**Hand-over note after the visit to an autonomy research group**

They develop flight control for aircraft that hover and also fly on a wing. For that they need an experimental tail-sitter VTOL drone. It stands on its tail, lifts off on two large proprotors that blow over the wing, then pitches over and cruises. They and their partners would take ten a year.

What they asked for:

- Hover for 0.3 h on 7.5 kW, from a nominal 88.8 V supply. Both figures match their test bench.
- All-up mass no more than 60 kg.
- Level flight at 40 m/s, and manoeuvres to 2 g.
- With the rotors turning, it fits a space 3.6 m wide, 1.6 m deep and 1.3 m high.
- It lands on grass or concrete at up to 1.5 m/s with the rotors still lifting. Parked, it stands on a 10° slope in a 10 m/s wind.
- Dry weather, -10 to +40 °C. They assemble at 20 °C.
- It carries their own computer: case 100 x 100 x 66 mm, 1.1 kg, 12 V, 25 W, four M4 screws on 112 x 116 mm. A camera must look out level during hover.
- A radio stop, independent of the flight computer, cuts propulsion. The control surfaces must stay live.
- The crew arms and recharges it without opening it. The arming hand stays 200 mm or more from anywhere a blade can pass.
- Blades, landing gear and wing ends get damaged. Each must be exchangeable in the field with hand tools.

Money: €60,000 to make each aircraft, and no more than €10,000 of tooling for the whole type. They expect to change its shape after the first season.

How it is built, and by whom, is open.

## Design

**What hover and cruise ask of the rotors**

I design for 52 kg, so each rotor lifts 52 × 9.81 / 2 = 255 N. The 7.5 kW limit sets the disc. At 1.43 m diameter the air leaves the disc at about 8 m/s, and I estimate 13.8 N m at 2,300 rpm, or 3.3 kW a shaft. With motor losses that makes 7.5 kW for both. A 1.0 m rotor would be easier to house, but ideal power rises as the diameter falls, to about 10.7 kW.

Fixed-pitch blades would be simplest. At 500 mm radius a blade moves at 120 m/s. The air meets it at about 4° in hover and 18° at 40 m/s, so no single setting serves both. I therefore use full collective and cyclic pitch, with 38° of blade travel. Cyclic also steers the aircraft in hover, helped by four elevons in the wash.

**Weight under the thrust**

The flight batteries are four 3.5 kg packs. In the body, each side's 7 kg would load the wing root with 7 × 9.81 × 0.898 = 62 N m in hover, and heavy cables would cross the wing. I put two packs in each nacelle, one on each side of the spars, with their motor controller beside the motor. The price is more roll inertia.

Packs and controllers sit as far forward as they go, and the customer's computer is in the nose. I estimate the centre of mass 529 mm above the ground and the neutral point at 509 mm. That is a 5% margin with the rotors off and about nil under power, where the flight computer must hold the aircraft.

**A wing without moulds**

Moulded carbon skins would be lighter. Wing, elevons, body and nacelles would need some sixteen moulds, and even at €1,000 each that exceeds the tooling budget before the first shape change. So the skins are sintered PA12, 1.6 mm thick on the wing, with their ribs printed in. The wing is split into lengths of 322 to 440 mm that fit the build box.

Two bought carbon tubes carry the load, 40 x 36 and 20 x 17 mm. At 2 g half the lift is 510 N. Taken at 0.75 m, with no relief from the nacelles, it gives 383 N m, or 177 MPa in the main tube's 2,160 mm³.

Nylon grows far more than carbon. The glue holds the spars at the body's right side, so the left wing moves most: about 3.3 mm over 901 mm and 30 K. The inner panels are therefore bonded to the body and to each other but slide on the spars, with 4 mm free at each nacelle.

**Direct drive that spares the motor**

A small fast motor would need a reduction gear with its housing and grease. I buy an outrunner rated at 19 N m, 27 N m peak, which turns the rotor directly. Hover takes 73% of its rating. I estimate 17 N m at 44 m/s.

The rotor's loads stay out of the motor. A 42CrMo4 shaft runs in two 6004 bearings 75 mm apart in a turned 7075 mast, on a deck held over the motor by four pillars. A bronze slider between motor and shaft passes the torque and gives way sideways.

**Holding 5 kN at each blade**

A 270 g blade with its centre at 0.33 m pulls 0.27 × 0.33 × 241² = 5.2 kN. With its grip it loads the flap hinge with about 5.8 kN. Two needle bearings of 11.1 kN static each give a factor of 3.8.

The hinge lies 26 mm from the shaft. At 12° of flap the hub moment is 1.5 × 5,800 × 0.026 × sin 12° = 47 N m, or 630 N at each shaft bearing before the tilted thrust is added. A hinge at 60 mm would leave more room but raise the moment to 108 N m.

Moulded blades would need tools for both hands, so the blades are milled from maple. Bonded and riveted 7075 root plates take the pull, carbon cloth covers the nose, and tungsten rods in the nose guard against flutter. An 8 mm shoulder screw holds each blade; in double shear it sees 52 MPa.

**Ten equal servos**

Three servos tilt and slide each swashplate. I estimate 2.5 N m to turn a blade on its 37 mm horn, or 68 N a link. Shared by three servos on 22 mm arms, that is 1.5 N m each against 2 N m rated.

An inboard elevon at 40 m/s and full deflection needs about 3.3 N m, taking a hinge coefficient of 0.3. The servo gives 5 × 46 / 36 = 6.4 N m at stall but only 2.6 N m continuously, so full deflection at speed is for moments only.

**Standing and landing**

Wind at 10 m/s on about 1.5 m² pushes with 110 N, an overturning moment of some 50 N m. Feet 200 mm each side of the wing would leave only 54 N m of righting moment on a 10° slope. At 557 mm it is 233 N m.

The legs are 12 mm carbon rods in turned 7075 sockets. They bend as springs, and the rubber soles scrub outward and damp them. Damped struts would add moving parts at four places. If the legs bottom out, the body's tail cap, with a 4 mm floor, is the skid.

**Power, stop and wiring**

Two 12-cell packs in series give 88.8 V in each nacelle. Hover takes 7,500 × 0.3 = 2,250 Wh of the 2,840 Wh aboard. A contactor in each nacelle cuts the motor's supply, and its coil is fed through the separate stop receiver. Two other packs in the body feed servos and avionics, so the surfaces outlive a stop.

Arming plugs and capped charging sockets lie in wells in the rear face. Most servo and signal leads run through rib holes ahead of the main spar; the inboard elevon's runs behind it. The outer panel's leads join through a floating connector that mates as the panel slides home.

**Making ten a year**

- Covers, ribs and cleats: sintered PA12, at no tooling cost.
- Frame plates: laser-cut aluminium, tapped in jigs.
- Decks, hubs and grips: milled from plate.
- Masts: turned, with pilot, flange and bearing bore in one chucking.
- Camera window: acrylic draped over one small tool.
- Motors, servos, packs, tubes, bearings and all electronics but the distribution board: bought.

**Assembly and field repair**

The spars are bonded through the body, then the inner panels slide on. Each nacelle frame is built on the bench, pushed on to a stop and clamped. Outer panels, avionics, rotor heads and blades follow, then covers, legs and packs.

An outer panel comes off by two screws, a leg by one and a blade by one bolt. Blades are matched in threes, so spares must be matched too.

**Check against the brief**

- Mass 60 kg: met at the 52 kg design mass. My piece-by-piece sum comes to about the same, with nothing to spare for hover, so the first aircraft must be weighed.
- Hover 0.3 h at 7.5 kW and 88.8 V: voltage met. Energy is met at 20 °C; the packs' capacity at -10 °C must come from their maker, and they need warming before flight if it falls short of 2,250 Wh. Power isn't shown, as my estimate lies right on the limit: it is to be tested, and if it comes out higher, mass must come off or the rotors grow. With 4 kg flight packs the aircraft would weigh 54 kg and take about 7.9 kW. Packs of 3.5 kg save 4 × 0.5 = 2 kg, which gives 7.9 × (52 / 54)^1.5 = 7.5 kW. For the same 710 Wh they need cells of higher energy density, about 200 Wh/kg over the whole pack, and their full 85 A is to be tested too.
- 40 m/s: to be tested.
- 2 g: the spar's strength isn't shown until its 177 MPa is checked against the tube maker's compressive strength, before release; bonds and clamps are to be tested.
- Space: met, at 3,226 mm over the discs, 1,430 mm deep and 1,118 mm high.
- Landing at 1.5 m/s: to be tested. I estimate 1.8 m/s on slippery ground before the tail touches, with the rotors carrying two thirds of the weight.
- Parking: met against tipping. Not sliding needs a friction of 0.4, to be tested on grass.
- Temperature: wing growth met; the rest to be tested. The shaft bearings are plain 6004, listed without seals, which suits dry weather only.
- Computer and camera: space, screws and level view met. The 3-cell packs give 11.1 V nominal, and from 12.6 V full to about 9 V empty, so they can't feed the computer directly. A 30 W converter, soldered and bonded to the distribution board, holds its 12 V. The computer and the 1.5 W camera it powers take 25 + 1.5 = 26.5 W; the supply is to be tested with both, from full packs to empty. The converter needs 9 V at its input, so a nearly empty pack leaves it no margin. The flight computer's landing voltage must be set above that by the drop in diode and leads, or the converter changed for one with a lower input.
- Radio stop: provided, to be tested. Nothing but the motor controller brakes the rotors, and a stop takes away its supply, so the blades run on. I time the run-down before release, and the crew's instructions keep everyone clear until both rotors stand still.
- Arming and charging: met; the nearest plug is about 290 mm from a drooping blade, so a hand that reaches 60 mm round it keeps some 230 mm.
- Field exchange: met, with hand tools.
- Cost: not costed, so neither the €60,000 nor the €10,000 is shown; a priced parts list with hours, window tool and jigs is due before release. Mould-free skins, wooden blades and bought tubes help to keep both down.

design.py (build123d, millimetres) builds the pieces and their assembly, and ends with product, the parts list, where each made piece names the folder of its shop programs. Its other words: bodies: what moves as one, the first standing still; joins: how the copies of a body hold; joints: a tree, each at 0 in the pose drawn; stops: copies that meet at the end of a range; loops: pins that close a linkage; cables: drawn only; order: each copy with the way it comes from, and how far; show: about six seconds of the product at work; bends: pressed aside as the other moves; yearly: how many are made in a year; spec: the ratings, loads, sizes and flows of such a product; drives: what moves each axis; balances: it walks, flies, swims or balances. Part 1 of 5:

FILE: design.py
"""Rotor blown wing: a 52 kg twin-proprotor tail-sitter drone, standing on its feet."""

import math
from collections import defaultdict
from functools import cache

from build123d import *


X, Y, Z = Vector(1, 0, 0), Vector(0, 1, 0), Vector(0, 0, 1)
UP, DOWN = (Align.CENTER, Align.CENTER, Align.MIN), (Align.CENTER, Align.CENTER, Align.MAX)
PITCH = {3: 0.5, 4: 0.7, 5: 0.8, 6: 1, 8: 1.25, 10: 1.5}  # ISO coarse threads
CLEAR = {3: 3.4, 4: 4.5, 5: 5.5, 6: 6.6}  # ISO 273 clearance holes
PILOT, BOSS_D, SPOT_D = 2.3, 8, 6.4  # for 2.9 tapping screws in nylon
PRESS = 0.02  # bearing seats in aluminium are N7, so much under size


def sin(degrees):
    return math.sin(math.radians(degrees))


def cos(degrees):
    return math.cos(math.radians(degrees))


def polar(r, degrees, z=0):
    return Vector(r * cos(degrees), r * sin(degrees), z)


SPAN, LEADING_Z, TRAILING_Z, TRAILING_SWEEP = 3140, 593, 97, 0.124
TIP_X, ROOT_HALF, TIP_HALF, EDGE_HALF = 1562, 35, 28, 1
SKIN, RIB, WALL, LAP_GAP = 1.6, 2.4, 1.8, 0.2
MAIN_D, MAIN_Z, MAIN_LENGTH = 40, 510, 2880
REAR_D, REAR_Z, REAR_LENGTH = 20, 400, 2400
LOOM_Z, LEAD_Z, LOOM_HOLE, BOND = 556, 452, 22, 0.3  # BOND is the room for glue in a printed seat
ROOT_RIBS, MID_RIBS, OUTER_RIBS = (140, 240, 340, 478), (478, 585, 692, 800), (1003, 1050, 1202, 1325, 1443)
COLLAR_WALL, COLLAR_REACH, LEAD_IN, GLUE_PORT, GLUE_GROOVE = 2.5, 5, 0.8, 2.4, (4, 0.6)
GROWTH_GAP, STOP_L = 4, 6  # the nylon wing is fast to the spars at the body only, and each end of it moves 2.6 in 30 K
PEG_RIBS, PEG_INSERT, PEG_L = OUTER_RIBS[2:4], (5, 8), 12  # each outer panel slides off the spars after two screws
PEG_HOLES = (4.1, 6)  # in the spar: the inner screw locates the panel, and the outer one backs it up and lets it grow
WING_PLUG, WING_SOCKET_SCREWS, WING_SOCKET_SPACER = (14, 10), [(y, LOOM_Z) for y in (-20, 20)], 18  # it mates as the panel slides home
SPAR_WALLS, SPAR_PLUG_L, SPAR_PLUG_BORE, SPAR_PLUG_GLUE = {MAIN_D: 2, REAR_D: 1.5}, 24, 22, 0.1  # a plug is bonded in under each clamp
BODY_BLEND, BLISTER_BLEND, NACELLE_BLEND = 13, 10, 5.5
TIP_ROWS = [(1443, 0, 1), (1465, 2, 0.99), (1487, 11, 0.96), (1506, 28, 0.92), (1521, 50, 0.87), (1541, 94, 0.77), (1555, 142, 0.62), (TIP_X, 172, 0.48)]  # x, nose set back, thickness
BUMP_X, BUMP = 1495, [(280, 0, 23, 17), (350, 0, 21, 21), (405, 0, 14, 22.5), (430, 0, 6, 17)]
LEANING = Rot(0, 0, 49)  # outer panel and outboard elevon lie across the printer's build box
LIGHT_Z, LIGHT_L, LIGHT_W, LIGHT_BASE = 375, 82, 30, 2.5

# Elevons, measured along (s) and ahead of (t) the hinge line
HINGE_Z, HINGE_SWEEP, COVE_LIP, COVE_GAP, ELEVON_RANGE = 250, 5, 8, 1.5, 30
HINGE = Location((0, 0, HINGE_Z), (0, -HINGE_SWEEP, 0))
STUB_X, INBOARD, OUTBOARD = 170, (173, 784), (1014, 1440)
ELEVON_SPLIT = 482  # the inboard elevon is bonded from two lengths
LUGS = {"inboard": (290, 738), "outboard": (1110, 1400)}
LUG_W, LUG_R, LUG_GAPS = 10, 7, (0.5, 1.5)  # the inner lug locates the elevon
HINGE_NOTCH, HORN_PLATE_SIZE = (32, 5), (30, 0.8)  # the cove's lip is cut back at each hinge; a square plate stands on each horn's pad
HINGE_PIN_D, HINGE_PIN_L, HINGE_CHEEK, KEEPER_S = 6, 40, 16, 27
PUSH_RODS = {"inboard": (452, 150, 0), "outboard": (1156, 90, 4)}  # s of the rod, t of the servo, the hatch's lean
HORN_Y, HORN_T, PAD_T, DOWELS_T, SLEEVE_L = 46, 4, -32, (0, -60), 102
HATCH_SIZE, HATCH_CENTRE, HATCH_T, HATCH_Y, HATCH_SCREWS = 84, (-10, -2), 2.4, 15, 74

# Bodies as rows of ellipses: z, centre, half width along the span, half depth. The +y half repeats the -y half
BODY = [(105, 0, 88, 40), (126, 0, 91, 48), (190, 0, 98, 72), (273, 0, 106, 92), (420, 0, 118, 107), (520, 0, 124, 113), (596, 0, 127, 116),
        (652, 0, 122, 113), (717, 0, 109, 105), (782, 0, 86, 86), (825, 0, 63, 64), (858, 0, 35, 36), (873, 0, 15, 15), (878, 0, 4, 4)]
CAP_SEAM, NOSE_SEAM, SEAM_SCREW = 119, 596, 11
BODY_SEAM = 273  # the body is bonded from two lengths
NOSE_SCREWS, CAP_SCREWS = (25, 60, 120, 155, 205, 240, 300, 335), (27, 90, 153, 207, 270, 333)
WINDOW_W, WINDOW_H, WINDOW_Z = 128, 34, 640
INLET_Z, INLET_W, INLET_DEPTH = (718, 804), (94, 50), 8
PROBE_D, PROBE_TOP, PROBE_LENGTH = 5, 1118, 280
POD_X, POD_CAP_Z, POD_CAP_SLOPE, STRIP_W, STRIP_Z, STRIP_SCREWS = 488, 603, 37, 28, (459, 540), (468, 531)
POD = [(352, 0, 7, 27), (366, 0, 13, 33), (460, 0, 35, 61), (545, 0, 50, 78), (598, 0, 56, 80), (645, 0, 43, 65), (668, 0, 25, 38), (677, 0, 10, 15), (679, 0, 3, 4)]
POD_SHELF = Location((0, 0, POD_CAP_Z), (POD_CAP_SLOPE, 0, 0))

# Nacelle, about its own shaft, +x outboard. The left one is the right one turned half round
NACELLE_X = 898
NACELLE = [(158, 0, 84, 84), (210, 0, 95, 94), (280, 0, 105, 103), (390, 0, 115, 110), (520, 3, 121, 114), (640, 4, 124, 115), (745, 4, 124, 115)]
BLISTER = [(335, -82, 20, 20), (412, -90, 33, 33), (500, -94, 42, 42), (600, -96, 47, 47), (690, -96, 48, 48), (745, -96, 48, 48)]
TAIL_SEAM, STEP_Z, RING_Z, DECK_Z, COWL_TOP, RING_T = 390, 613, 708, 743, 860, 2
CORE_R, LOBE_W, LOBE_REACH = 67, 56, 77
INNER_PETAL = [(744, -96, 48, 48), (775, -91, 45, 44), (803, -83, 39, 37), (830, -72, 30, 26), (848, -65, 19, 14), (857, -62, 8, 5)]
OUTER_PETAL = [(744, 74, 48, 48), (775, 72, 45, 43), (803, 69, 37, 34), (828, 65, 27, 23), (844, 62, 17, 12), (852, 61, 8, 5)]
GUSSET, GUSSET_ANGLES = [(744, 66, 34, 8), (786, 66, 6, 5), (792, 64, 2, 2)], (52, 128, 232, 308)  # rounded ribs between petals and lobes
RING_SCREWS, RING_SCREW_Z, BLISTER_SCREW_Z = (23, 153), (715, 735), (602, 714)
OUTLET_W, OUTLET_H = 150, 6
INTAKE, INTAKE_Y = (96, 24), 93
COWL_HOOKS, HOOK_W, HOOK_T, HOOK_PEG, HOOK_LIFT = [(-74, 836), (73, 831)], 10, 3, (4, 4.5), 5.5  # x and z of the upright pegs that lock the cowl's seam
YOKE_Z, YOKE_HALF, YOKE_T, YOKE_GAP, YOKE_FLANGE, RING_SCREW_L = (709, 741), 59, 3, 0.3, 13, 13  # the ring's screws go into two yokes on the frame
YOKE_FEET, YOKE_PLATE_SCREWS = [(82, y) for y in (-4, 16)], [(y, 728) for y in (-12, 12)]
SHELL_SCREW, FAIRING_SCREW = (42, 412), (44, 342)  # y and z of the long screws into the frame

# Legs, measured along the leg from where both meet
LEG_ROOT, LEG_SPLAY, LEG_FALL, FOOT_Y = (80, 0, 475), 12, 36, 557
LEG_D, LEG_START, LEG_LENGTH, SOLE_T = 12, 136, 580, 3
SOCKET_D, SOCKET_TIP, SOCKET_SEAT, SOCKET_MOUTH, SOCKET_END = 22, 14, 26, 50, 266
SOCKET_TAPER, SOCKET_NECK = (195, 245), 17  # the socket backs the rod almost to the fin's tip
SOCKET_BORE, SOCKET_FLARE, TOMMY_AT, GROOVE_AT, GROOVE_D, GROOVE_W, LEG_SCREW_L = 12.1, (0.4, 4), 250, 258, 14.6, 3.2, 19
FIN = [(30, 350, 558, 23), (231, 276, 340, 9)]  # distance out, bottom, top, half thickness
FOOT_R, FOOT_TOP = 36, 129

FRAME_HALF, PLATE_T, FLOOR_Z, FLOOR_T, MOTOR_Z, MOTOR_DECK_T = 58, 3, 319, 8, 580, 10
FLOOR_W, FLOOR_SCREWS, DECK_SCREWS = 42, (-14, 14), (-42, 0, 42)
CLAMP_T, LEG_BLOCK_T, LEG_BLOCK_Z, SLIT, CLAMP_HALF, CLAMP_Z = 16, 41, (424, 482), 4, 15, (384, 536)
HARD_POINT_SCREWS = [(-29, 492), (29, 492), (-22, 414), (22, 414)]
CLAMP_PLAY, CLAMP_LEAD_IN, JAW_ROOT_Z = 0.1, 0.8, REAR_Z + 3  # on ground tubes, at 4 N m; the frame is squared on two mandrels before its screws are tightened
PILLAR_D, PILLARS = 16, [(x, y) for x in (-47, 47) for y in (-67, 67)]
FOAM, FOAM_GAP = (14, 50, 6), 4
# Packs, motor controllers and mission computer lie as far forward as they go, so that the aircraft balances ahead of its neutral point
PACK_W, PACK_T, PACK_H, PACK_CORNER, PACK_GAP, PACK_PLAY, PACK_Z = 106, 70, 246, 10, 44, 0.4, FLOOR_Z - FLOOR_T + FOAM_GAP
BAR_X, BAR_L, BAR_T, BAR_SCREWS, SLEEVE_Z = 43, 164, 4, (-7, 7), 400
BAR_Z, CHARGE_FUSE_Y, SMALL_EARS, SMALL_FUSE = FLOOR_Z - FLOOR_T - BAR_T, 65, (-13, 13), (16, 12, 16)  # each pack is charged in place, through a fuse beside it
WELL_W, WELL_Z, WELL_Y, WELL_T, WELL_SCREWS = 92, (228, 286), 46, 3, (21, 31)  # the plugs' well, in the hidden face of the nacelle's tail
# Sockets in the wells: length, width and depth of the case behind the panel, and the pitch of its screws. No charging lead fits the other kind of pack
SOCKETS = {"Arming plug": (46, 26, 22, 58), "Charging socket": (22, 12, 12, 32), "Avionics arming plug": (24, 12, 16, 36), "Avionics charging socket": (12, 7, 10, 22)}
PLUG_LOOPS = {"Arming plug": (44, 34), "Avionics arming plug": (24, 26)}  # width and height of what the hand pulls; the others have a cap
WELL_UNITS = [("Arming plug", 0, 268), ("Charging socket", -22, 241), ("Charging socket", 22, 241)]
PACK_LEADS, PACK_LEAD_Y, TRAY_SCREWS, FUSE, FUSE_EARS = (9, 31), 33, [(x, y) for x in (-29, 29) for y in (-16, 16)], (46, 22, 22), (-28, 28)
LANE_Y, LANES, CLEAT_Z, CLEAT_SCREW = 28, [(81, 3), (88, 6)], 506, 7.5  # x and diameter of the leads that rise past the inner hard point
ESC_Z, ESC, CONTACTOR_Z, CONTACTOR, GROMMET_HOLE = 652, (98, 62, 26), 350, (46, 40, 28), 16
ESC_SPACER, ESC_PLATE_HALF, ESC_EDGE_SCREWS = 25, 51, (-45.5, 45.5)  # the controller's plate stands off the motor deck, and lies on the bearing deck's edge
ESC_PLATE_X = FRAME_HALF + PLATE_T + ESC_SPACER

# Rotor drive
MOTOR_D, MOTOR_H, MOTOR_BASE_PCD, MOTOR_TOP_PCD, MOTOR_BASE_PILOT, MOTOR_TOP_PILOT, MOTOR_PILOT_H = 140, 67, 50, 44, 24, 20, 2
FLANGE_D, FLANGE_H, FLANGE_FLOOR, TANG_D, TANG_FLATS = 56, 14, 2.5, 18.5, 10
SLIDER, SLIDER_T, SLIDER_FLOAT, SLIDER_PLAY = (26, 28), 11, 1, 0.06  # an Oldham coupling, greased
SHAFT_D, SHAFT_Z, NUT_H, COLLAR_D, COLLAR_H = 20, MOTOR_Z + MOTOR_H + 3, 6, 25, 4
JOURNAL_D = SHAFT_D + 0.01  # k5
MAST_Z, BEARING_D, BEARING_W, BEARING_SPAN, MAST_BORE = 675, 42, 12, 75, 42.01  # 6004, whose outer rings slide into an H7 bore
MAST_D, MAST_FLANGE_D, MAST_PCD, MAST_PILOT, MAST_FLANGE_T, MAST_BODY, MAST_H, SNOUT_D, SNOUT_BORE = 50, 76, 63, 2, 7, 97, 173, 25, 21.5
TOP_DECK_D, TOP_DECK_T = 184, 8
TOP_DECK_Z = MAST_Z + MAST_PILOT
PILLAR_H = TOP_DECK_Z - TOP_DECK_T - MOTOR_Z
PILLAR_SCREW = (8, 12)  # shoulder screws in reamed holes line the two decks up
SENSOR_AT, SENSOR_TOP, SENSOR_PITCH = polar(50, 128), TOP_DECK_Z + 11, 1  # M8 x 1, IEC 60947-5-2; it counts the bell's spokes from 1 mm, set by its thread and nut

# Swashplate and servos
SWASH_Z, SWASH_R, BALL_HALF, FIXED_DROP, LINK = 820, 50, 6, 16, 80
RING_R = SWASH_R - BALL_HALF
SERVO_ANGLES, SERVO_ARM, ELEVON_ARM, SERVO_RANGE = (-10, 110, 230), 22, 36, 35
SERVO_L, SERVO_W, SERVO_MID, SERVO_BALL = 40, 20, -10, 23
SERVO_LEAD, SERVO_GROMMET, LEAD_NOTCH = Vector(SERVO_MID - SERVO_L / 2, 0, -20), (4, 3), (4.8, 5)  # the lead leaves the end of the case; width and depth of its way through a bracket
SERVO_HOLES = [(SERVO_MID + x, y) for x in (-24, 24) for y in (-5, 5)]
SERVO_Z = SWASH_Z - FIXED_DROP - LINK
BRACKET_T, BRACKET_W, BRACKET_SCREWS = 8, 32, (-10, 10)
GUIDE_R, GUIDE_W, GUIDE_H, GUIDE_SLOT, GUIDE_SCREWS, GUIDE_PIN = 66, 22, 151, 54, (-6, 6), 4
GUIDE_SLOT_W = 4.5  # the pin lies under the sphere's centre, and stands askew in the slot as the swashplate tilts

# Rotor head, about the hub's centre, +x along a blade. The blades are evenly spaced, and the two rotors turn against each other
HUB_Z, ROTOR_R, ARMS, PHASE = 900, 715, (0, 120, 240), {"right": 72, "left": 33}
HUB_D, HUB_HALF, SKIRT_D, SKIRT_H, SKIRT_FLATS, HUB_BOLT_Z, HUB_BOLT_L, HUB_SEAT = 34, 12, 32, 34, 28, -26, 45, 5
FLAP_R, FLAP_RANGE, WEB, PAD = 26, (-12, 14), 13.5, (22, 5, 3)  # full cyclic flaps a blade 12.6 degrees about 1 of coning
NEEDLE_BORE, NEEDLE_D, NEEDLE_W, SIDE_WASHER = 10, 14, 10, (10.1, 18, 1)  # two full-complement HN1010 share each blade's and grip's 6 kN at 2,300 rpm
ARM_W, CUP_SINK = 24.4, 0.2  # a cup is pressed in from each side of the arm, to just below its face, with grease between the two
NOSE_UP = round((WEB - HUB_HALF * sin(FLAP_RANGE[1])) / cos(FLAP_RANGE[1]), 2)
NOSE_DOWN = round((WEB + HUB_HALF * sin(FLAP_RANGE[0])) / cos(FLAP_RANGE[0]), 2)
DROOP_LAND = 3
FORK_START, FORK_END, FORK_H, FORK_CHEEK, SPINDLE_D = 16.5, 45.5, 22, 5, 9.99
FORK_GAP = ARM_W + 2 * SIDE_WASHER[2] + 0.1
FORK_W = FORK_GAP + 2 * FORK_CHEEK
GRIP_D, GRIP_START, GRIP_FLOOR, GRIP_END, HORN_PLATE, HORN_BOSS = 30, 49, 71.5, 102, 4, 10
GRIP_THREAD, GRIP_PITCH, GRIP_NUT_START, GRIP_NUT_FLATS = 26, 1, 46, 27
STACK, RADIAL_W, INNER_BEARING, OUTER_BEARING = 46.5, 5, (10, 19), (15, 24)  # 6800 in the grip's nut, 6802 on the spindle's collar
THRUST_AT, THRUST_D, THRUST_CAGE, THRUST_WASHER, END_PLAY = 56, 24, 2, 1, 0.1  # AXK 1024 between two AS 1024
COLLAR_START = THRUST_AT + THRUST_CAGE + 2 * THRUST_WASHER + END_PLAY
SPINDLE_END, OUTER_AT, SPINDLE_BOLT_AT = 62, COLLAR_START + 4, 65
BLADE_BOLT_R, BOLT_D, BOLT_L = 89, 8, 25
GRIP_FLATS = BOLT_L - 0.1  # the nut seats on the bolt's shoulder, and the blade is free to lag
HORN_REACH = 37
HORN_ANGLE = math.degrees(math.asin(HORN_REACH / SWASH_R))
HORN_FACE = round(SWASH_R * cos(HORN_ANGLE), 2) + BALL_HALF
SCISSORS, ELBOW, DRIVE_ARM_T, DRIVE_LINK_T = (0, 180), (49, -42), 6.3, 7  # two, which balance each other
ARM_BUSHES = {"Pivot bush": (6, 8, 12, 1, 4), "Elbow bush": (4, 5.5, 9.5, 0.75, 3)}  # two in each eye: bore, outside, flange, its thickness, length
ELBOW_SCREW_L, BUSH_PLAY = 8, 0.1
DRIVE_ARM_Y = SKIRT_FLATS / 2 + BUSH_PLAY + ARM_BUSHES["Pivot bush"][3]
DRIVE_FACE = DRIVE_ARM_Y + (DRIVE_ARM_T - ELBOW_SCREW_L) / 2
DRIVE_Y = DRIVE_FACE - DRIVE_LINK_T / 2
DRIVE_BALL = Vector(math.sqrt(SWASH_R**2 - DRIVE_Y**2), DRIVE_Y, SWASH_Z - HUB_Z)
DRIVE_ANGLE = math.degrees(math.asin(DRIVE_Y / SWASH_R)) - HORN_ANGLE
DRIVE_ARM_L = math.hypot(ELBOW[0], ELBOW[1] - HUB_BOLT_Z)

BLADE_START, CORE_T, PLATES_END, ROOT_PLATE_W, ROOT_PLATE_T, RUN_OUT = 76, 9, 146, 26, 2, 6
GLUE_LINE, SCARF_START, SCARF_TIP = 0.2, 128, 0.5  # the bush's collar sets both glue lines; each plate thins out, so that the load enters it gently
TANG_T = CORE_T + 2 * (GLUE_LINE + ROOT_PLATE_T)
ROOT_BUSH, ROOT_COLLAR, LAG_PAD = (BOLT_D + 0.03, 11.02, TANG_T - 0.2), (12.5, CORE_T + 2 * GLUE_LINE), (24, 12, 3)
RIVET_D, ROOT_RIVETS = 4, [(x, y) for x in (108, 123) for y in (-6, 6)]  # they clamp the bond, and alone hold one and a half times the pull
WRAP, WRAP_T, WRAP_GLUE = (240, 690), 0.25, 0.06  # carbon cloth round the nose and over the weights, back to 0.4 of the chord
CAMBER, REFLEX = 0.14, 0.875  # the mean line turns up at its tail, so that the air puts no moment on the servos
WEIGHT_L, WEIGHTS = 175, {"Inner nose weight": (4, 260, 0.095), "Outer nose weight": (3, 443, 0.115)}  # against flutter: diameter, start, share of the chord
# radius, chord, thickness, pitch, share of the chord ahead of the axis, rise, roundness
BLADE = [(BLADE_START, 32, 17, 0, 0.52, 0, 1), (100, 32, 17, 0, 0.52, 0, 1), (120, 37, 16.5, 1, 0.48, 0, 0.9), (146, 58, 16, 6, 0.37, 0, 0.3), (178, 90, 11.5, 21, 0.21, -2, 0),
         (220, 86, 10.5, 20.5, 0.22, -2, 0), (330, 75, 9, 17, 0.24, -1, 0), (440, 66, 8.2, 15, 0.25, 0, 0), (550, 56, 6.9, 13, 0.26, 1, 0), (640, 44, 5.8, 11, 0.25, 1, 0), (ROTOR_R, 20, 2.8, 10, 0.1, 1, 0)]

# Avionics
BULKHEAD_Z, BULKHEAD_T, BAY, BAY_Y = 597, 3, (150, 40, 44), 50  # one bay for each avionics pack
SHELF_Z = BULKHEAD_Z - BAY[2] - FOAM_GAP
SHELF_FUSES, SHELF_CHARGE_FUSES, SHELF_WAYS, RISERS = (36, -13), (24, 15), (58, 18), (25, 85)  # x and y on the right; the other pack's lie on the left
BODY_WELL_W, BODY_WELL_Z, BODY_WELL_Y = 104, (458, 508), 72  # in the hidden face, between the two rotors' discs
BODY_WELL_UNITS = [(name, side * 26, z) for name, z in (("Avionics arming plug", 495), ("Avionics charging socket", 470)) for side in (-1, 1)]
BOARD_L, BOARD_W, BOARD_TAB, BOARD_CORNER, BOARD_T, BOARD_Z = 140, 84, (92, 70), 3, 1.6, 610  # the tab for the two inlets: its width, and where it ends
BOARD_HOLES = [*((x, y) for x in (-64, 64) for y in (-36, 36)), (-41, 65), (41, 65)]
POSTS, POST_TOP, MOUNT_H, TRAY_T = [(x, y) for x in (-56, 56) for y in (-58, 58)], 665, 15, 3
TRAY_Z = POST_TOP + MOUNT_H
UNITS = {"Flight computer": (0, 0, 96, 56, 28), "Telemetry radio": (0, 52, 58, 34, 16), "Stop receiver": (0, -52, 58, 34, 16)}  # x, y, length, width, height
CAMERA_Y, STANDOFF_H, COMPUTER = -84, 45, (100, 100, 66)
COMPUTER_Z = TRAY_Z + TRAY_T + STANDOFF_H
TAIL_RIB_Z, TAIL_RIB_T, SKID_T = 174, 3, 4
SERVO_SOCKETS = {"swash 1": (61, 24), "swash 2": (61, 12), "swash 3": (61, 0), "outboard": (61, -12), "inboard": (61, -24)}  # on the board's right half; the left is its mirror
WING_SOCKETS = {**SERVO_SOCKETS, "drive": (27, 6), "coil": (27, -6), "light": (27, 18)}
INLET = (25, 58)  # the right one
BODY_SOCKETS = {"Mission computer": (0, 33), "Flight computer": (0, 6), "Telemetry radio": (-20, 33), "Stop receiver": (20, -33)}
CONVERTER, CONVERTER_AT = (25.4, 25.4, 10.2), (-6, -20)  # it holds the mission computer's 12 V, and lies on the board between the sockets


# Holes: each is a line of the drilling list, and the same line cuts the model
def plain(at, along, d, depth, ream=False, blind=False):
    return {"at": Vector(at), "along": Vector(along), "d": d, "depth": depth, "ream": ream, "blind": blind}


def tapped(at, along, m, depth, blind=False, pitch=None):
    pitch = pitch or PITCH[m]
    return {"at": Vector(at), "along": Vector(along), "d": round(m - pitch, 2), "depth": depth + 3 * pitch * blind, "tap": m, "pitch": pitch, "tap_depth": depth, "blind": blind}


def aim(at, z_dir, x_dir=None):
    z_dir = Vector(z_dir).normalized()
    return (Plane(Vector(at), z_dir=z_dir) if x_dir is None else Plane(Vector(at), x_dir=Vector(x_dir), z_dir=z_dir)).location


def pin(at, along, d, start, end):
    """A round bar along a line, from start to end."""
    along = Vector(along).normalized()
    return Solid.make_cylinder(d / 2, end - start, Plane(Vector(at) + along * start, z_dir=along))


def drill(holes):
    cuts = []
    for h in holes:
        cuts.append(pin(h["at"], h["along"], h["d"], -0.5, h["depth"]))
        if "tap" in h:
            cuts.append(pin(h["at"], h["along"], h["tap"], -0.6, h["tap_depth"]))
    for cut in cuts:
        add(cut, mode=Mode.SUBTRACT)


def block(x0, x1, y0, y1, z0, z1):
    return Solid.make_box(x1 - x0, y1 - y0, z1 - z0, Plane((x0, y0, z0)))


def turned(profile):
    """A solid of revolution about z through (radius, z)."""
    with BuildPart() as part:
        with BuildSketch(Plane.XZ):
            make_face(Wire.make_polygon(profile).edges())
        revolve(axis=Axis.Z)
    return part.part


def ring(bore, outside, height):
    with BuildPart() as part:
        Cylinder(outside / 2, height, align=UP)
        Cylinder(bore / 2, height, align=UP, mode=Mode.SUBTRACT)
    return part.part


def both_sides(half):
    """An outline from its right half."""
    return [*half, *[(-x, y) for x, y in reversed(half)]]


def other_hand(shape, about=Plane.YZ):
    with BuildPart() as part:
        add(shape)
        mirror(about=about, mode=Mode.REPLACE)
    return part.part


# Flowing shapes
def smooth(rows, count):
    """Rows at even steps on curves that pass through the given ones and never overshoot them."""
    steps = [math.hypot(b[0] - a[0], max(abs(v - u) for u, v in zip(a[1:], b[1:]))) for a, b in zip(rows, rows[1:])]
    rates = [[(v - u) / h for u, v in zip(a, b)] for a, b, h in zip(rows, rows[1:], steps)]
    slopes = [rates[0], *([2 * p * q / (p + q) if p * q > 0 else 0 for p, q in zip(a, b)] for a, b in zip(rates, rates[1:])), rates[-1]]
    out = []
    for i in range(count):
        s, k = i * sum(steps) / (count - 1), 0
        while k < len(steps) - 1 and s > steps[k]:
            s, k = s - steps[k], k + 1
        t, h = s / steps[k], steps[k]
        out.append([(1 + 2 * t) * (1 - t) ** 2 * a + t * (1 - t) ** 2 * h * p + t * t * (3 - 2 * t) * b + t * t * (t - 1) * h * q for a, b, p, q in zip(rows[k], rows[k + 1], slopes[k], slopes[k + 1])])
    return out


def row_at(rows, z):
    fine = smooth(rows, 400)
    a, b = next(((a, b) for a, b in zip(fine, fine[1:]) if b[0] >= z), fine[-2:])
    return [u + (v - u) * (z - a[0]) / (b[0] - a[0]) for u, v in zip(a, b)]


def oval(z, centre, a, b):
    return Wire(Edge.make_spline([Vector(centre + a * cos(t), b * sin(t), z) for t in range(50, 410, 15)], periodic=True, parameters=list(range(25))))


def oval_body(rows, wall=0.0, z0=None, z1=None, deeper=0.0):
    """A loft through rows of ellipses from z0 to z1, one wall further in (and "deeper" more at z0)."""
    fine, inner = smooth(rows, 200), []
    z0, z1 = rows[0][0] if z0 is None else z0, rows[-1][0] if z1 is None else z1
    for k, (z, centre, a, b) in enumerate(fine):
        low, high = fine[max(k - 1, 0)], fine[min(k + 1, len(fine) - 1)]
        depth = wall + deeper * (z1 - z) / (z1 - z0)
        lean = [math.hypot(1, (abs(high[i] - low[i]) + abs(high[1] - low[1]) * (i == 2)) / (high[0] - low[0])) for i in (2, 3)]
        inner.append((z, centre, a - depth * lean[0], b - depth * lean[1]))
    kept = [row_at(inner, z0), *(r for r in inner if z0 + 1 < r[0] < z1 - 0.5), row_at(inner, z1)]
    kept = [r for r in kept if min(r[2:]) > 2.5]
    return Solid.make_loft([oval(*r) for r in smooth(kept, min(max(len(kept) // 6, 4), 20))])


def oval_prism(row, wall, z0, z1):
    return Solid.extrude(Face(oval(z0, row[1], row[2] - wall, row[3] - wall)), (0, 0, z1 - z0))


def on_oval(rows, z, angle, level=False):
    """A point of the surface and the way out of it."""
    def point(z):
        _, centre, a, b = row_at(rows, z)
        return Vector(centre + a * cos(angle), b * sin(angle), z)
    _, _, a, b = row_at(rows, z)
    rise = Z if level else point(z + 1) - point(z - 1)
    return point(z), Vector(-a * sin(angle), b * cos(angle), 0).cross(rise).normalized()


def sunk(seat, depth):
    return seat[0] - seat[1] * depth, seat[1]


def spot_faces(seats, through=4):
    """A seat for each screw's head, and its clearance hole."""
    for at, way in seats:
        add(pin(at, way, SPOT_D, 0, 6) + pin(at, way, CLEAR[3], -through, 1), mode=Mode.SUBTRACT)


def screw_bosses(seats, start):
    for at, way in seats:
        add(pin(at, -way, BOSS_D, start, 10.5))
    for at, way in seats:
        add(pin(at, -way, PILOT, -1, 11), mode=Mode.SUBTRACT)


# Wing
def chord(x):
    return LEADING_Z - TRAILING_Z - TRAILING_SWEEP * x


def naca(u):
    """Half thickness of a four-digit section at u squared of its chord, 1 at the thickest."""
    return 10 * (0.2969 * u - 0.126 * u**2 - 0.3516 * u**4 + 0.2843 * u**6 - 0.1036 * u**8)


def half_thickness(x, z):
    u = math.sqrt((LEADING_Z - z) / chord(x))
    return (ROOT_HALF + (TIP_HALF - ROOT_HALF) * x / TIP_X) * naca(u) + EDGE_HALF * u * u


def airfoil(x, wall=0.0, back=0.0, thick=1.0):
    length, half = chord(x) - back, (ROOT_HALF + (TIP_HALF - ROOT_HALF) * x / TIP_X) * thick

    def outside(u):
        return Vector(x, half * naca(u) + EDGE_HALF * u * u, LEADING_Z - back - length * u * u)

    end = 0.93 if wall > 0 else 1
    side = [outside(u) + X.cross(outside(u + 1e-6) - outside(u)).normalized() * -wall for u in (end * k / 14 for k in range(1, 15))]
    points = [*[Vector(x, -p.Y, p.Z) for p in reversed(side)], Vector(x, 0, LEADING_Z - back - wall), *side]
    return Wire([Edge.make_spline(points, parameters=list(range(len(points)))), Edge.make_line(points[-1], points[0])])


def wing(x0, x1, wall=0.0):
    return Solid.make_loft([airfoil(x0, wall), airfoil(x1, wall)], ruled=True)


def hinge_z(x):
    return HINGE_Z + x * sin(HINGE_SWEEP) / cos(HINGE_SWEEP)


def nose_r(x):
    return half_thickness(x, hinge_z(x))


def cove(x0, x1):
    radii = [nose_r(x0) + (nose_r(x1) - nose_r(x0)) * (x - x0) / (x1 - x0) + COVE_GAP for x in (x0 - 30, x1 + 30)]
    return Solid.make_cone(*radii, (x1 - x0 + 60) / cos(HINGE_SWEEP), Plane((x0 - 30, 0, hinge_z(x0 - 30)), z_dir=HINGE.x_axis.direction))


def ahead_of_hinge(t):
    return HINGE * block(0, SPAN / 2, -60, 60, t, 500)


def servo_place(which):
    """The elevon servo in the wing: its output lies along the hinge line, and its arm stands out of the +y face."""
    s, t, lean = PUSH_RODS[which]
    centre = (HINGE * Pos(s - SERVO_BALL, 0, t)).position
    y = round(half_thickness(centre.X, centre.Z) - HATCH_Y - 0.3, 1)
    return HINGE * Pos(s - SERVO_BALL, y, t) * Rot(-lean, 0, 0) * aim((0, 0, 0), X, -Z)


def hatch_pad(grow, y0, y1):
    with BuildPart() as pad:
        with BuildSketch(Plane.XZ.offset(-y1)):
            with Locations(HATCH_CENTRE):
                RectangleRounded(HATCH_SIZE + 2 * grow, HATCH_SIZE + 2 * grow, 5 + grow if grow >= 0 else 9)
        extrude(amount=y1 - y0)
    return pad.part


HATCH_HOLES = [Vector(HATCH_CENTRE[0] + x * HATCH_SCREWS / 2, HATCH_Y, HATCH_CENTRE[1] + z * HATCH_SCREWS / 2) for x in (-1, 1) for z in (-1, 1)]


def spar_way(d, z, x0, x1, collars):
    """The bore for a spar through its collars, each with a lead-in; the panel is free to slide on it"""
    r, profile = (d + BOND) / 2, []
    for a, _ in collars:
        profile += [(r, a - 0.5), (r + LEAD_IN, a - 0.5), (r + LEAD_IN, a), (r, a + 2 * LEAD_IN)]
    return aim((0, 0, z), X, Z) * turned([(0, x0), (r, x0), *profile, (r, x1), (0, x1)])


def peg_seat(x):
    return Vector(x, round(half_thickness(x, MAIN_Z) - 0.4, 1), MAIN_Z)


def wing_panel(x0, ribs, which, servo=False):
    """A length of the fixed wing: skin, ribs with collars on the spars, the elevon's cove and its hinge lugs."""
    x1, (c0, c1) = ribs[-1], (STUB_X, INBOARD[1]) if which == "inboard" else OUTBOARD
    walls = [min(max(x - RIB / 2, x0), x1 - RIB) for x in ribs]
    rear_end, pegs = min(x1, REAR_LENGTH / 2 + 4), [x for x in PEG_RIBS if x in ribs]
    collars = {(d, z): [(max(x - COLLAR_REACH, x0), min(x + RIB + COLLAR_REACH, x1)) for x in walls if x < end] for d, z, end in ((MAIN_D, MAIN_Z, x1), (REAR_D, REAR_Z, rear_end))}
    with BuildPart() as room:
        add(wing(x0 - 2, x1 + 2, SKIN))
        add(ahead_of_hinge(nose_r(max(c0, x0)) + COVE_GAP + SKIN), mode=Mode.INTERSECT)
        for x in walls:
            add(block(x if x > x0 else x - 3, x + RIB if x + RIB < x1 else x1 + 3, -50, 50, 0, 700), mode=Mode.SUBTRACT)
        for (d, z), spans in collars.items():
            add([pin((0, 0, z), X, d + 2 * COLLAR_WALL, a, b) for a, b in spans], mode=Mode.SUBTRACT)
        for x in pegs:
            add(pin((x, 0, MAIN_Z), Y, 2 * PEG_INSERT[0], 0, 40), mode=Mode.SUBTRACT)
        for s in LUGS[which]:  # a web behind each lug
            if x0 < s < x1:
                add(HINGE * block(s - LUG_W / 2, s + LUG_W / 2, -50, 50, 0, nose_r(s) + 14), mode=Mode.SUBTRACT)
        if servo:
            add(servo_place(which) * hatch_pad(4, HATCH_Y - HATCH_T - 3, 40), mode=Mode.SUBTRACT)
            add([servo_place(which) * pin(at, -Y, BOSS_D, 0, 12) for at in HATCH_HOLES], mode=Mode.SUBTRACT)
    with BuildPart() as panel:
        add(wing(x0, x1))
        add(ahead_of_hinge(COVE_LIP), mode=Mode.INTERSECT)
        add(cove(c0, c1) & block(STUB_X, x1 + 5, -50, 50, 0, 700), mode=Mode.SUBTRACT)
        add(room.part, mode=Mode.SUBTRACT)
        for (d, z), spans in collars.items():
            add(spar_way(d, z, x0 - 1, x1 + 1 if d == MAIN_D else rear_end + 5, spans), mode=Mode.SUBTRACT)
        for x in pegs:
            add(pin(peg_seat(x), Y, 8.4, 0, 3) + pin(peg_seat(x), -Y, PEG_INSERT[0], 0, PEG_L), mode=Mode.SUBTRACT)
        for x in walls:  # loom and lightening holes
            with BuildSketch(Plane.YZ.offset(x - 0.5)):
                with Locations((0, LOOM_Z)):
                    if x == OUTER_RIBS[0]:
                        Rectangle(WING_PLUG[0] + BOND, WING_PLUG[1] + BOND)
                    else:
                        Circle(LOOM_HOLE / 2)
                with Locations((0, LEAD_Z)):
                    SlotOverall(56, 32, rotation=90)
                if x < 700:
                    with Locations((0, (hinge_z(x) + REAR_Z) / 2 + 4)):
                        SlotOverall(REAR_Z - hinge_z(x) - 56, 24, rotation=90)
            extrude(amount=RIB + 1, mode=Mode.SUBTRACT)
        for s in LUGS[which]:
            if x0 < s < x1:
                add(HINGE * block(s - HINGE_NOTCH[0] / 2, s + HINGE_NOTCH[0] / 2, -50, 50, 0, COVE_LIP + HINGE_NOTCH[1]), mode=Mode.SUBTRACT)
                with BuildSketch(Plane(HINGE * aim((s - LUG_W / 2, 0, 0), X, Y))):
                    Circle(LUG_R)
                    Rectangle(2 * LUG_R, nose_r(s) + COVE_GAP + 1, align=(Align.CENTER, Align.MIN))
                    Circle((HINGE_PIN_D + 2 + BOND) / 2, mode=Mode.SUBTRACT)
                extrude(amount=LUG_W)
        if servo:  # the hatch's rebate and opening
            place = servo_place(which)
            add(place * (hatch_pad(0.4, HATCH_Y - HATCH_T, 40) + hatch_pad(-7, HATCH_Y - HATCH_T - 4, 30)), mode=Mode.SUBTRACT)
            add([place * pin(at, -Y, PILOT, 0, 13) for at in HATCH_HOLES], mode=Mode.SUBTRACT)
    return panel.part


def flank(rows, y, z, way):
    """The x of a body's side, on its +x or -x half."""
    _, centre, a, b = row_at(rows, z)
    return centre + way * a * math.sqrt(max(1 - (y / b) ** 2, 0))


def blend(surface, way, low, size, nose_size, on_wing):
    """The fillet round the wing where it leaves a surface x(y, z); it fades toward low. It belongs to the wing or to that body, and stands a lip's height off the other."""
    x, sections = surface(0, LEADING_Z), []
    last = math.sqrt((LEADING_Z - low) / chord(x))
    for k in range(-20, 21):
        share = abs(k) / 20
        u = last * share * (1 + share) / 2
        z = LEADING_Z - chord(x) * u * u
        y, slope = half_thickness(x, z), half_thickness(x, z - 0.01) - half_thickness(x, z)
        at, out = Vector(0, math.copysign(y, k), z), Vector(0, math.copysign(0.01, k), slope).normalized() if k else Z
        r = nose_size + (4 - nose_size) * share**2 + (size - 0.7 * nose_size - 1.2) * sin(180 * share) ** 2
        lip = 0 if on_wing else 1.4

        def point(off, up):
            p = at + out * up
            return p + X * (surface(p.Y, p.Z) + way * off)

        if on_wing:
            foot, head, under = point(r, -0.3), point(1.1, r), [point(-2, r), point(-2, -0.9)]
        else:
            foot, head, under = point(r, lip), point(-0.4, r), [point(-3, r), point(-3, -2), point(r, -2)]
        corner = point(1.1 * on_wing, lip)
        arc = Edge.make_three_point_arc(foot, corner + (foot + head - corner * 2) * 0.33, head)
        sections.append(Wire([arc, *Wire.make_polygon([head, *under, foot], close=False).edges()]))
    return Solid.make_loft(sections)


@cache
def make_root_panel_right():
    with BuildPart() as panel:
        add(wing_panel(98, ROOT_RIBS, "inboard", servo=True))
        add(blend(lambda y, z: flank(BODY, y, z, 1), 1, BODY_SEAM + 6, BODY_BLEND, 8, on_wing=True))
        add(block(90, STUB_X, -50, 50, 200, BODY_SEAM + BOND), mode=Mode.SUBTRACT)
        add(oval_body(BODY, -0.15, BODY_SEAM - 20, NOSE_SEAM + 20), mode=Mode.SUBTRACT)
        add(oval_prism(row_at(BODY, NOSE_SEAM), -0.6, NOSE_SEAM - 0.5, NOSE_SEAM + 20), mode=Mode.SUBTRACT)  # the nose lifts off past the blend
    return panel.part


@cache
def make_mid_panel_right():
    with BuildPart() as panel:
        add(wing_panel(MID_RIBS[0], MID_RIBS, "inboard"))
        add(pin((POD_X, 0, LEADING_Z), Z, 8, -6, 2), mode=Mode.SUBTRACT)  # for the antenna's lead
    return panel.part


def make_spar_stop():  # the nacelle is pushed up to it, clear of the wing's end
    return ring(REAR_D + BOND, REAR_D + 2 * COLLAR_WALL, STOP_L)


def spar_plug_outside(d):
    r = d / 2 - SPAR_WALLS[d] - SPAR_PLUG_GLUE
    return [(r - 0.8, SPAR_PLUG_L / 2), (r, SPAR_PLUG_L / 2 - 0.8), (r, 0.8 - SPAR_PLUG_L / 2), (r - 0.8, -SPAR_PLUG_L / 2)]


def make_main_spar_plug():
    return turned([(SPAR_PLUG_BORE / 2, SPAR_PLUG_L / 2), *spar_plug_outside(MAIN_D), (SPAR_PLUG_BORE / 2, -SPAR_PLUG_L / 2)])


def make_rear_spar_plug():
    return turned([(0, SPAR_PLUG_L / 2), *spar_plug_outside(REAR_D), (0, -SPAR_PLUG_L / 2)])


def leaning(shape):
    with BuildPart() as part:
        add(LEANING * shape)
    return part.part


@cache
def make_outer_panel_right():
    return leaning(wing_panel(OUTER_RIBS[0], OUTER_RIBS, "outboard", servo=True))


def tip_body(wall):
    rows = [r for r in smooth(TIP_ROWS, 12) if r[0] < TIP_X - 3 * wall]
    return Solid.make_loft([tip_room(x, wall, back, thick) if wall else airfoil(x, 0, back, thick) for x, back, thick in rows])


def tip_room(x, wall, back, thick):
    half = TIP_HALF * thick - wall * (1 + back / 150)
    return airfoil(x, wall / 2, back + wall * (1 + back / 25), half / TIP_HALF)


@cache
def make_tip_cap_right():
    x0 = TIP_ROWS[0][0]
    with BuildPart() as cap:
        add(tip_body(0))
        add(Pos(BUMP_X, 0, 0) * oval_body(BUMP))
        pad = [aim((TIP_X + x, 0, LIGHT_Z), X, Z) * oval(0, 0, LIGHT_L / 2 + grow, LIGHT_W / 2 + grow) for x, grow in ((-20, -6), (1, 0))]
        add(Solid.make_loft(pad, ruled=True))  # the light's seat
        add(tip_body(SKIN * 0.7) & block(x0 + RIB, TIP_X - 14, -50, 50, 0, 700), mode=Mode.SUBTRACT)
        add(pin((x0, 0, LOOM_Z), X, LOOM_HOLE, -1, RIB + 1), mode=Mode.SUBTRACT)
        add(pin((x0, 0, LEAD_Z), X, 30, -1, RIB + 1), mode=Mode.SUBTRACT)
        add(pin((x0, 0, MAIN_Z), X, MAIN_D - 1, -2.5, 1) - pin((x0, 0, MAIN_Z), X, MAIN_D - 6, -3, 2))  # spigot in the panel's bore for the spar, past the spar's end
        add(pin((TIP_X, 0, LIGHT_Z), X, 6, -20, 2), mode=Mode.SUBTRACT)
    return cap.part


def make_servo_hatch_right():
    with BuildPart() as hatch:
        add(hatch_pad(0, HATCH_Y - HATCH_T, HATCH_Y))
        for side in (-1, 1):
            inner = SERVO_MID + side * (SERVO_L / 2 + 0.3)
            add(block(*sorted((inner, inner + side * 8)), -9, HATCH_Y - 1, -10, 0))
            with BuildSketch(Plane.YZ.offset(inner + side * 4)):  # a gusset behind each post; the one at the lead's end stays above the lead
                Polygon((-9 if side > 0 else SERVO_GROMMET[0], -10), (HATCH_Y - 1, -34), (HATCH_Y - 1, -10), align=None)
            extrude(amount=2, both=True)
        add([pin((x, y, 0), -Z, PILOT, 0, 10) for x, y in SERVO_HOLES], mode=Mode.SUBTRACT)
        add(block(-22, 22, 0, 20, 12, 18), mode=Mode.SUBTRACT)  # the arm's slot
        add([pin(at, Y, CLEAR[3], -5, 1) for at in HATCH_HOLES], mode=Mode.SUBTRACT)
    return hatch.part


# Elevons
PIN_SLOT = HINGE_PIN_D / 2 + 0.3


def elevon_section(x, ends, wall):
    r = nose_r(ends[0]) + (nose_r(ends[1]) - nose_r(ends[0])) * (x - ends[0]) / (ends[1] - ends[0])
    z, tail = hinge_z(x), hinge_z(x) - (LEADING_Z - chord(x))
    lean = math.degrees(math.asin((r - EDGE_HALF) / tail))
    r, tail = r - wall, tail - wall / sin(lean)
    a, b = [Vector(x, side * r * cos(lean), z - r * sin(lean)) for side in (-1, 1)]
    c, d = [Vector(x, side * EDGE_HALF, z - tail) for side in (1, -1)]
    return Wire([Edge.make_three_point_arc(a, (x, 0, z + r), b), Edge.make_line(b, c), Edge.make_line(c, d), Edge.make_line(d, a)])

def elevon(x0, x1, which):
    ends, s = INBOARD if which == "inboard" else OUTBOARD, PUSH_RODS[which][0]
    horn_s, lugs = s + BALL_HALF, {k: gap for k, gap in zip(LUGS[which], LUG_GAPS) if x0 < k < x1}
    bore, slot = HINGE_PIN_D + 0.2, HINGE_CHEEK + HINGE_PIN_L + 2
    ribs = [x0 + (x1 - x0 - RIB) * k / 3 for k in range(4)]
    with BuildPart() as room:
        add(Solid.make_loft([elevon_section(x, ends, SKIN) for x in (x0 + RIB, x1 - RIB)], ruled=True))
        add([block(x, x + RIB, -30, 30, 0, 600) for x in ribs[1:-1]], mode=Mode.SUBTRACT)
        add([HINGE * block(k - LUG_W / 2 - 5, k + LUG_W / 2 + 5, -30, 30, -LUG_R - 4, 30) for k in lugs], mode=Mode.SUBTRACT)
        add([HINGE * block(k - slot - 2, k + HINGE_CHEEK + 2, -30, 30, -5.3, 30) for k in lugs], mode=Mode.SUBTRACT)
        if x0 < s < x1:
            add(HINGE * block(horn_s - 3, horn_s + HORN_T + 3, -30, 30, -50, 30), mode=Mode.SUBTRACT)
        if ELEVON_SPLIT in (x0, x1):
            add([pin(at, X, 8, -24, 24) for at in split_dowels()], mode=Mode.SUBTRACT)
    with BuildPart() as part:
        add(Solid.make_loft([elevon_section(x, ends, 0) for x in (x0, x1)], ruled=True))
        if x0 < s < x1:  # the horn's backing pad
            tail = hinge_z(s) - LEADING_Z + chord(s)
            lean = math.degrees(math.asin((nose_r(s) - EDGE_HALF) / tail))
            face = HINGE * Pos(s + 2, 0, 0) * Rot(lean, 0, 0) * aim((0, -nose_r(s), PAD_T), -Y, X)
            with BuildSketch(Plane(face).offset(-0.8)):
                RectangleRounded(47, 45, 5)
            extrude(amount=4.2, taper=40)
            with BuildSketch(Plane(face)):
                RectangleRounded(HORN_PLATE_SIZE[0], HORN_PLATE_SIZE[0], 2)
            extrude(amount=3.4 + HORN_PLATE_SIZE[1])
        add(room.part, mode=Mode.SUBTRACT)
        for k in lugs:  # each pin is dropped into a slot in the +y face and pushed home; a screw behind it keeps it
            add(HINGE * pin((0, 0, 0), X, bore, k - HINGE_CHEEK - 1, k + HINGE_CHEEK), mode=Mode.SUBTRACT)
            add(HINGE * block(k - slot, k - HINGE_CHEEK, -PIN_SLOT, 30, -PIN_SLOT, PIN_SLOT), mode=Mode.SUBTRACT)
            add(HINGE * pin((k - KEEPER_S, -PIN_SLOT, 0), -Y, PILOT, 0, 10.5), mode=Mode.SUBTRACT)
        for k, gap in lugs.items():  # room for each lug to swing
            a, b, r = k - LUG_W / 2 - gap, k + LUG_W / 2 + gap, LUG_R + 1
            add([HINGE * pin((0, 0, 0), X, 2 * r + 1, a, b), *(HINGE * Rot(turn * (ELEVON_RANGE + 2), 0, 0) * block(a, b, -r, r, 0, 30) for turn in (-1, 0, 1))], mode=Mode.SUBTRACT)
        for x in ribs:  # drain holes
            add(pin((x, 0, hinge_z(x) - 30), X, 12, -0.5, RIB + 0.5), mode=Mode.SUBTRACT)
        if x0 < s < x1:
            add(HINGE * block(horn_s - BOND / 2, horn_s + HORN_T + BOND / 2, -6, 30, -46.2, -7.8), mode=Mode.SUBTRACT)
        if ELEVON_SPLIT in (x0, x1):
            add([pin(at, X, 4 + BOND, -21, 21) for at in split_dowels()], mode=Mode.SUBTRACT)
    return part.part


def split_dowels():
    return [Vector(ELEVON_SPLIT, 0, hinge_z(ELEVON_SPLIT) + t) for t in DOWELS_T]


@cache
def make_inboard_elevon_root_right():
    return elevon(INBOARD[0], ELEVON_SPLIT, "inboard")


@cache
def make_inboard_elevon_end_right():
    return elevon(ELEVON_SPLIT, INBOARD[1], "inboard")


@cache
def make_outboard_elevon_right():
    return leaning(elevon(*OUTBOARD, "outboard"))


HORN_HOLES = [tapped((HORN_Y, 0, HORN_T), -Z, 3, HORN_T)]


def horn_outline():
    with BuildSketch() as outline:
        Polygon((-6, -8), (-6, -46), (14, -46), (HORN_Y + 6, -3), (HORN_Y + 4, 6), (HORN_Y - 4, 6), (20, -8), align=None)
        fillet(outline.vertices(), 3)
    return outline.sketch


def make_elevon_horn():
    with BuildPart() as horn:
        extrude(horn_outline(), amount=HORN_T)
        drill(HORN_HOLES)
    return horn.part


# Centre body
def seam_seats(z):
    return [sunk(on_oval(BODY, z, angle), 0.3) for angle in NOSE_SCREWS]


def cap_seats():
    return [sunk(on_oval(BODY, CAP_SEAM + 8, angle, level=True), 1.2) for angle in CAP_SCREWS]


def well_room(width, heights, y, grow=0.0):
    """A well in the +y face, from its floor outward."""
    with BuildPart() as room:
        with BuildSketch(Plane.XZ.offset(-y)):
            with Locations((0, sum(heights) / 2)):
                RectangleRounded(width + 2 * grow, heights[1] - heights[0] + 2 * grow, 6 + grow)
        extrude(amount=-100)
    return room.part


def socket_screws(units, y):
    return [Vector(x + side * SOCKETS[name][3] / 2, y, z) for name, x, z in units for side in (-1, 1)]


def socket_seats(units, y):
    """A cut-out for each socket in a well's floor, between the bosses for its screws."""
    screw_bosses([(at, Y) for at in socket_screws(units, y)], 1)
    for name, x, z in units:
        length, width = (size / 2 + BOND for size in SOCKETS[name][:2])
        add(block(x - length, x + length, y - 12, y + 1, z - width, z + width), mode=Mode.SUBTRACT)


def shelf_screws(side):
    return [[Vector(side * x + ear, y, SHELF_Z) for ear in ears] for (x, y), ears in ((SHELF_FUSES, FUSE_EARS), (SHELF_CHARGE_FUSES, SMALL_EARS))]


def make_body_shell():
    with BuildPart() as room:
        add(oval_body(BODY, WALL, BODY_SEAM + 12, NOSE_SEAM + 2))
        add(oval_prism(row_at(BODY, BODY_SEAM), WALL, BODY_SEAM - 1, BODY_SEAM + 13))
        add(block(-140, 140, -140, 140, SHELF_Z - RIB, SHELF_Z), mode=Mode.SUBTRACT)
        add(well_room(BODY_WELL_W, BODY_WELL_Z, BODY_WELL_Y - WELL_T, WALL), mode=Mode.SUBTRACT)
        for d, z in ((MAIN_D, MAIN_Z), (REAR_D, REAR_Z)):
            add([pin((0, 0, z), way, d + 6, 92, 140) for way in (X, -X)], mode=Mode.SUBTRACT)
    with BuildPart() as shell:
        add(oval_body(BODY, 0, BODY_SEAM, NOSE_SEAM))
        add(room.part, mode=Mode.SUBTRACT)
        add(well_room(BODY_WELL_W, BODY_WELL_Z, BODY_WELL_Y), mode=Mode.SUBTRACT)  # for the avionics' plugs
        socket_seats(BODY_WELL_UNITS, BODY_WELL_Y)
        with BuildSketch(Plane.XY.offset(SHELF_Z)):  # bays for the two packs
            with Locations((0, -BAY_Y), (0, BAY_Y)):
                RectangleRounded(BAY[0] + 4.6, BAY[1] + 4.6, 4)
                RectangleRounded(BAY[0] + 0.6, BAY[1] + 0.6, 2, mode=Mode.SUBTRACT)
        extrude(amount=26)
        screw_bosses([(at, Z) for side in (-1, 1) for unit in shelf_screws(side) for at in unit], 1)
        with BuildSketch(Plane.XY.offset(SHELF_Z + 1)):  # ways for the leads and the cooling air
            with Locations(*both_sides([SHELF_WAYS, RISERS, (RISERS[0], -RISERS[1])])):
                SlotOverall(28, 16)
            with Locations((-92, -22), (92, -22)):
                SlotOverall(30, 18, rotation=90)
        extrude(amount=-RIB - 2, mode=Mode.SUBTRACT)
        for d, z in ((MAIN_D + BOND, MAIN_Z), (REAR_D + BOND, REAR_Z)):
            add(pin((0, 0, z), X, d, -140, 140), mode=Mode.SUBTRACT)
        add([pin((0, 0, z), way, LOOM_HOLE, 104, 140) for z in (LOOM_Z, LEAD_Z) for way in (X, -X)], mode=Mode.SUBTRACT)
        for d, z in ((MAIN_D, MAIN_Z), (REAR_D, REAR_Z)):  # the wing's one fixed point: a ring groove for the glue in each right-hand collar, and its port inside the body
            add(pin((0, 0, z), X, d + BOND + 2 * GLUE_GROOVE[1], 101 - GLUE_GROOVE[0] / 2, 101 + GLUE_GROOVE[0] / 2) + pin((101, 0, z), Y, GLUE_PORT, 0, d / 2 + 4), mode=Mode.SUBTRACT)
        spot_faces(seam_seats(NOSE_SEAM - SEAM_SCREW))
    return shell.part


def make_body_tail():
    seam, low = row_at(BODY, BODY_SEAM), row_at(BODY, CAP_SEAM)
    with BuildPart() as stub:
        add(wing(70, STUB_X) & block(60, 200, -50, 50, 0, BODY_SEAM))
        add(wing(60, STUB_X - RIB, SKIN) & block(50, 200, -50, 50, 0, BODY_SEAM - 8), mode=Mode.SUBTRACT)
        add(oval_prism(low, -0.4, 90, CAP_SEAM), mode=Mode.SUBTRACT)
        add(oval_body(BODY, WALL / 2, CAP_SEAM - 4, BODY_SEAM + 4), mode=Mode.SUBTRACT)
    with BuildPart() as tail:
        add(oval_body(BODY, 0, CAP_SEAM, BODY_SEAM))
        add(oval_prism(seam, WALL + LAP_GAP, BODY_SEAM, BODY_SEAM + 10))
        add([oval_body(BODY, WALL, CAP_SEAM + 14, TAIL_RIB_Z), oval_body(BODY, WALL, TAIL_RIB_Z + TAIL_RIB_T, BODY_SEAM - 4)], mode=Mode.SUBTRACT)
        add(oval_prism(row_at(BODY, TAIL_RIB_Z), 14, TAIL_RIB_Z - 1, TAIL_RIB_Z + TAIL_RIB_T + 1), mode=Mode.SUBTRACT)  # leaves a ring rib
        add(oval_prism(seam, 2 * WALL + 1, BODY_SEAM - 5, BODY_SEAM + 11), mode=Mode.SUBTRACT)
        add(oval_prism(low, WALL, CAP_SEAM - 1, CAP_SEAM + 15), mode=Mode.SUBTRACT)
        spot_faces(cap_seats(), 6)
        add([stub.part, stub.part.mirror(Plane.YZ)])
        add(pin((0, 0, BODY_SEAM - 40), X, 20, -110, 110), mode=Mode.SUBTRACT)  # drains the stubs
    return tail.part


def make_tail_cap():  # the skid that meets the ground in a landing too hard for the legs
    seam = row_at(BODY, CAP_SEAM)
    with BuildPart() as cap:
        add(oval_body(BODY, 0, None, CAP_SEAM))
        add(oval_prism(seam, WALL + LAP_GAP, CAP_SEAM, CAP_SEAM + 13))
        add(oval_prism(seam, 9.5, BODY[0][0] + SKID_T, CAP_SEAM + 14), mode=Mode.SUBTRACT)
        add([pin(at, -way, PILOT, 0, 16) for at, way in cap_seats()], mode=Mode.SUBTRACT)
        with BuildSketch(Plane.XY.offset(BODY[0][0])):  # lets the cooling air out
            SlotOverall(120, 36)
        extrude(amount=SKID_T, mode=Mode.SUBTRACT)
    return cap.part


def front(outline):
    """An outline in x and z, pushed through the -y face."""
    return Solid.extrude(Face(Wire.make_polygon([(x, -30, z) for x, z in outline])), (0, -120, 0))


def window_room(grow):
    return block(-WINDOW_W / 2 - grow, WINDOW_W / 2 + grow, -150, -30, WINDOW_Z - WINDOW_H / 2 - grow, WINDOW_Z + WINDOW_H / 2 + grow)


def make_nose_cone():
    (z0, z1), (w0, w1), near = INLET_Z, INLET_W, (WINDOW_Z - 25, WINDOW_Z + 25)

    def inlet(grow):
        return front(both_sides([(w0 / 2 + grow, z0), (w0 / 2 - 4 + grow, z0 + 40), (w1 / 2 + grow, z1 + grow)]))

    with BuildPart() as room:
        add(oval_body(BODY, WALL, NOSE_SEAM - 2, BODY[-1][0] - 14))
        add(window_room(3) - oval_body(BODY, 2 * WALL, *near), mode=Mode.SUBTRACT)
        add(inlet(WALL) - oval_body(BODY, 0.4 + WALL, z0 - 4, z1 + 4, INLET_DEPTH), mode=Mode.SUBTRACT)
        add(pin((0, 0, PROBE_TOP - PROBE_LENGTH), Z, 14, 0, 40), mode=Mode.SUBTRACT)
    with BuildPart() as nose:
        add(oval_body(BODY, 0, NOSE_SEAM))
        add(room.part, mode=Mode.SUBTRACT)
        add(inlet(0) - oval_body(BODY, 0.4, z0 - 4, z1 + 4, INLET_DEPTH), mode=Mode.SUBTRACT)
        add(window_room(BOND) - oval_body(BODY, WALL - 0.2, *near), mode=Mode.SUBTRACT)
        add(window_room(-4), mode=Mode.SUBTRACT)
        add(pin((0, 0, PROBE_TOP - PROBE_LENGTH), Z, PROBE_D + BOND, -1, 60), mode=Mode.SUBTRACT)
        spot_faces(seam_seats(NOSE_SEAM + SEAM_SCREW))
    return nose.part


def make_nose_window():  # the camera looks through it: formed from smoked cast acrylic sheet, which passes 30% of the light
    with BuildPart() as window:
        add(oval_body(BODY, -0.3, WINDOW_Z - 25, WINDOW_Z + 25) & window_room(0))
        add(oval_body(BODY, WALL - 0.3, WINDOW_Z - 25, WINDOW_Z + 25), mode=Mode.SUBTRACT)
    return window.part


def make_nose_bulkhead():
    """Joins nose and body by a band behind their seam, and carries the board, the camera and the avionics tray."""
    z0, z1, top = NOSE_SEAM - 18, NOSE_SEAM + 18, BULKHEAD_Z + BULKHEAD_T
    with BuildPart() as bulkhead:
        add(oval_body(BODY, WALL + LAP_GAP, z0, z1))
        add([oval_body(BODY, WALL + 2.6, z0 - 1, BULKHEAD_Z), oval_body(BODY, WALL + 2.6, top, z1 + 1)], mode=Mode.SUBTRACT)
        screw_bosses(seam_seats(NOSE_SEAM - SEAM_SCREW) + seam_seats(NOSE_SEAM + SEAM_SCREW), 2.4)
        for x, y in POSTS:
            add(pin((x, y, 0), Z, 15, top - 1, POST_TOP))
            add(pin((x, y, 0), Z, 10, BULKHEAD_Z - 1, POST_TOP - 3) + pin((x, y, 0), Z, CLEAR[4], top, POST_TOP + 1), mode=Mode.SUBTRACT)
        for x, y in BOARD_HOLES:
            add(pin((x, y, 0), Z, BOSS_D, top - 1, BOARD_Z))
            add(pin((x, y, 0), Z, PILOT, BULKHEAD_Z - 1, BOARD_Z), mode=Mode.SUBTRACT)
        add(block(-25, 25, CAMERA_Y - 12, CAMERA_Y + 12, top - 1, WINDOW_Z - 15))  # the camera's plinth
        add(block(-13, 13, CAMERA_Y - 10, CAMERA_Y + 10, BULKHEAD_Z - 1, WINDOW_Z - 18), mode=Mode.SUBTRACT)
        add([pin((x, CAMERA_Y, 0), Z, PILOT, BULKHEAD_Z - 1, WINDOW_Z) for x in (-19, 19)], mode=Mode.SUBTRACT)
        with BuildSketch(Plane.XY.offset(BULKHEAD_Z)):  # ways for the looms and the cooling air
            with Locations((-95, 0), (95, 0)):
                SlotOverall(70, 30, rotation=90)
            with Locations((-INLET[0], -BAY_Y - 5), *both_sides([RISERS])):
                SlotOverall(28, 16)
            SlotOverall(90, 36)
        extrude(amount=BULKHEAD_T, mode=Mode.SUBTRACT)
    return bulkhead.part


def unit_screws(name):
    x, y, length, _, _ = UNITS[name]
    return [(x + side * (length / 2 + 5), y) for side in (-1, 1)]


TRAY_HOLES = [tapped((x, y, TRAY_T), -Z, 3, TRAY_T) for name in UNITS for x, y in unit_screws(name)]


def tray_outline():
    with BuildSketch() as outline:
        RectangleRounded(134, 142, 12)
        with Locations(*POSTS):
            Circle(CLEAR[4] / 2, mode=Mode.SUBTRACT)
        RectangleRounded(70, 36, 8, mode=Mode.SUBTRACT)
        with Locations(*[(x, y) for x, y, *_ in UNITS.values() if y]):
            RectangleRounded(48, 16, 6, mode=Mode.SUBTRACT)
    return outline.sketch
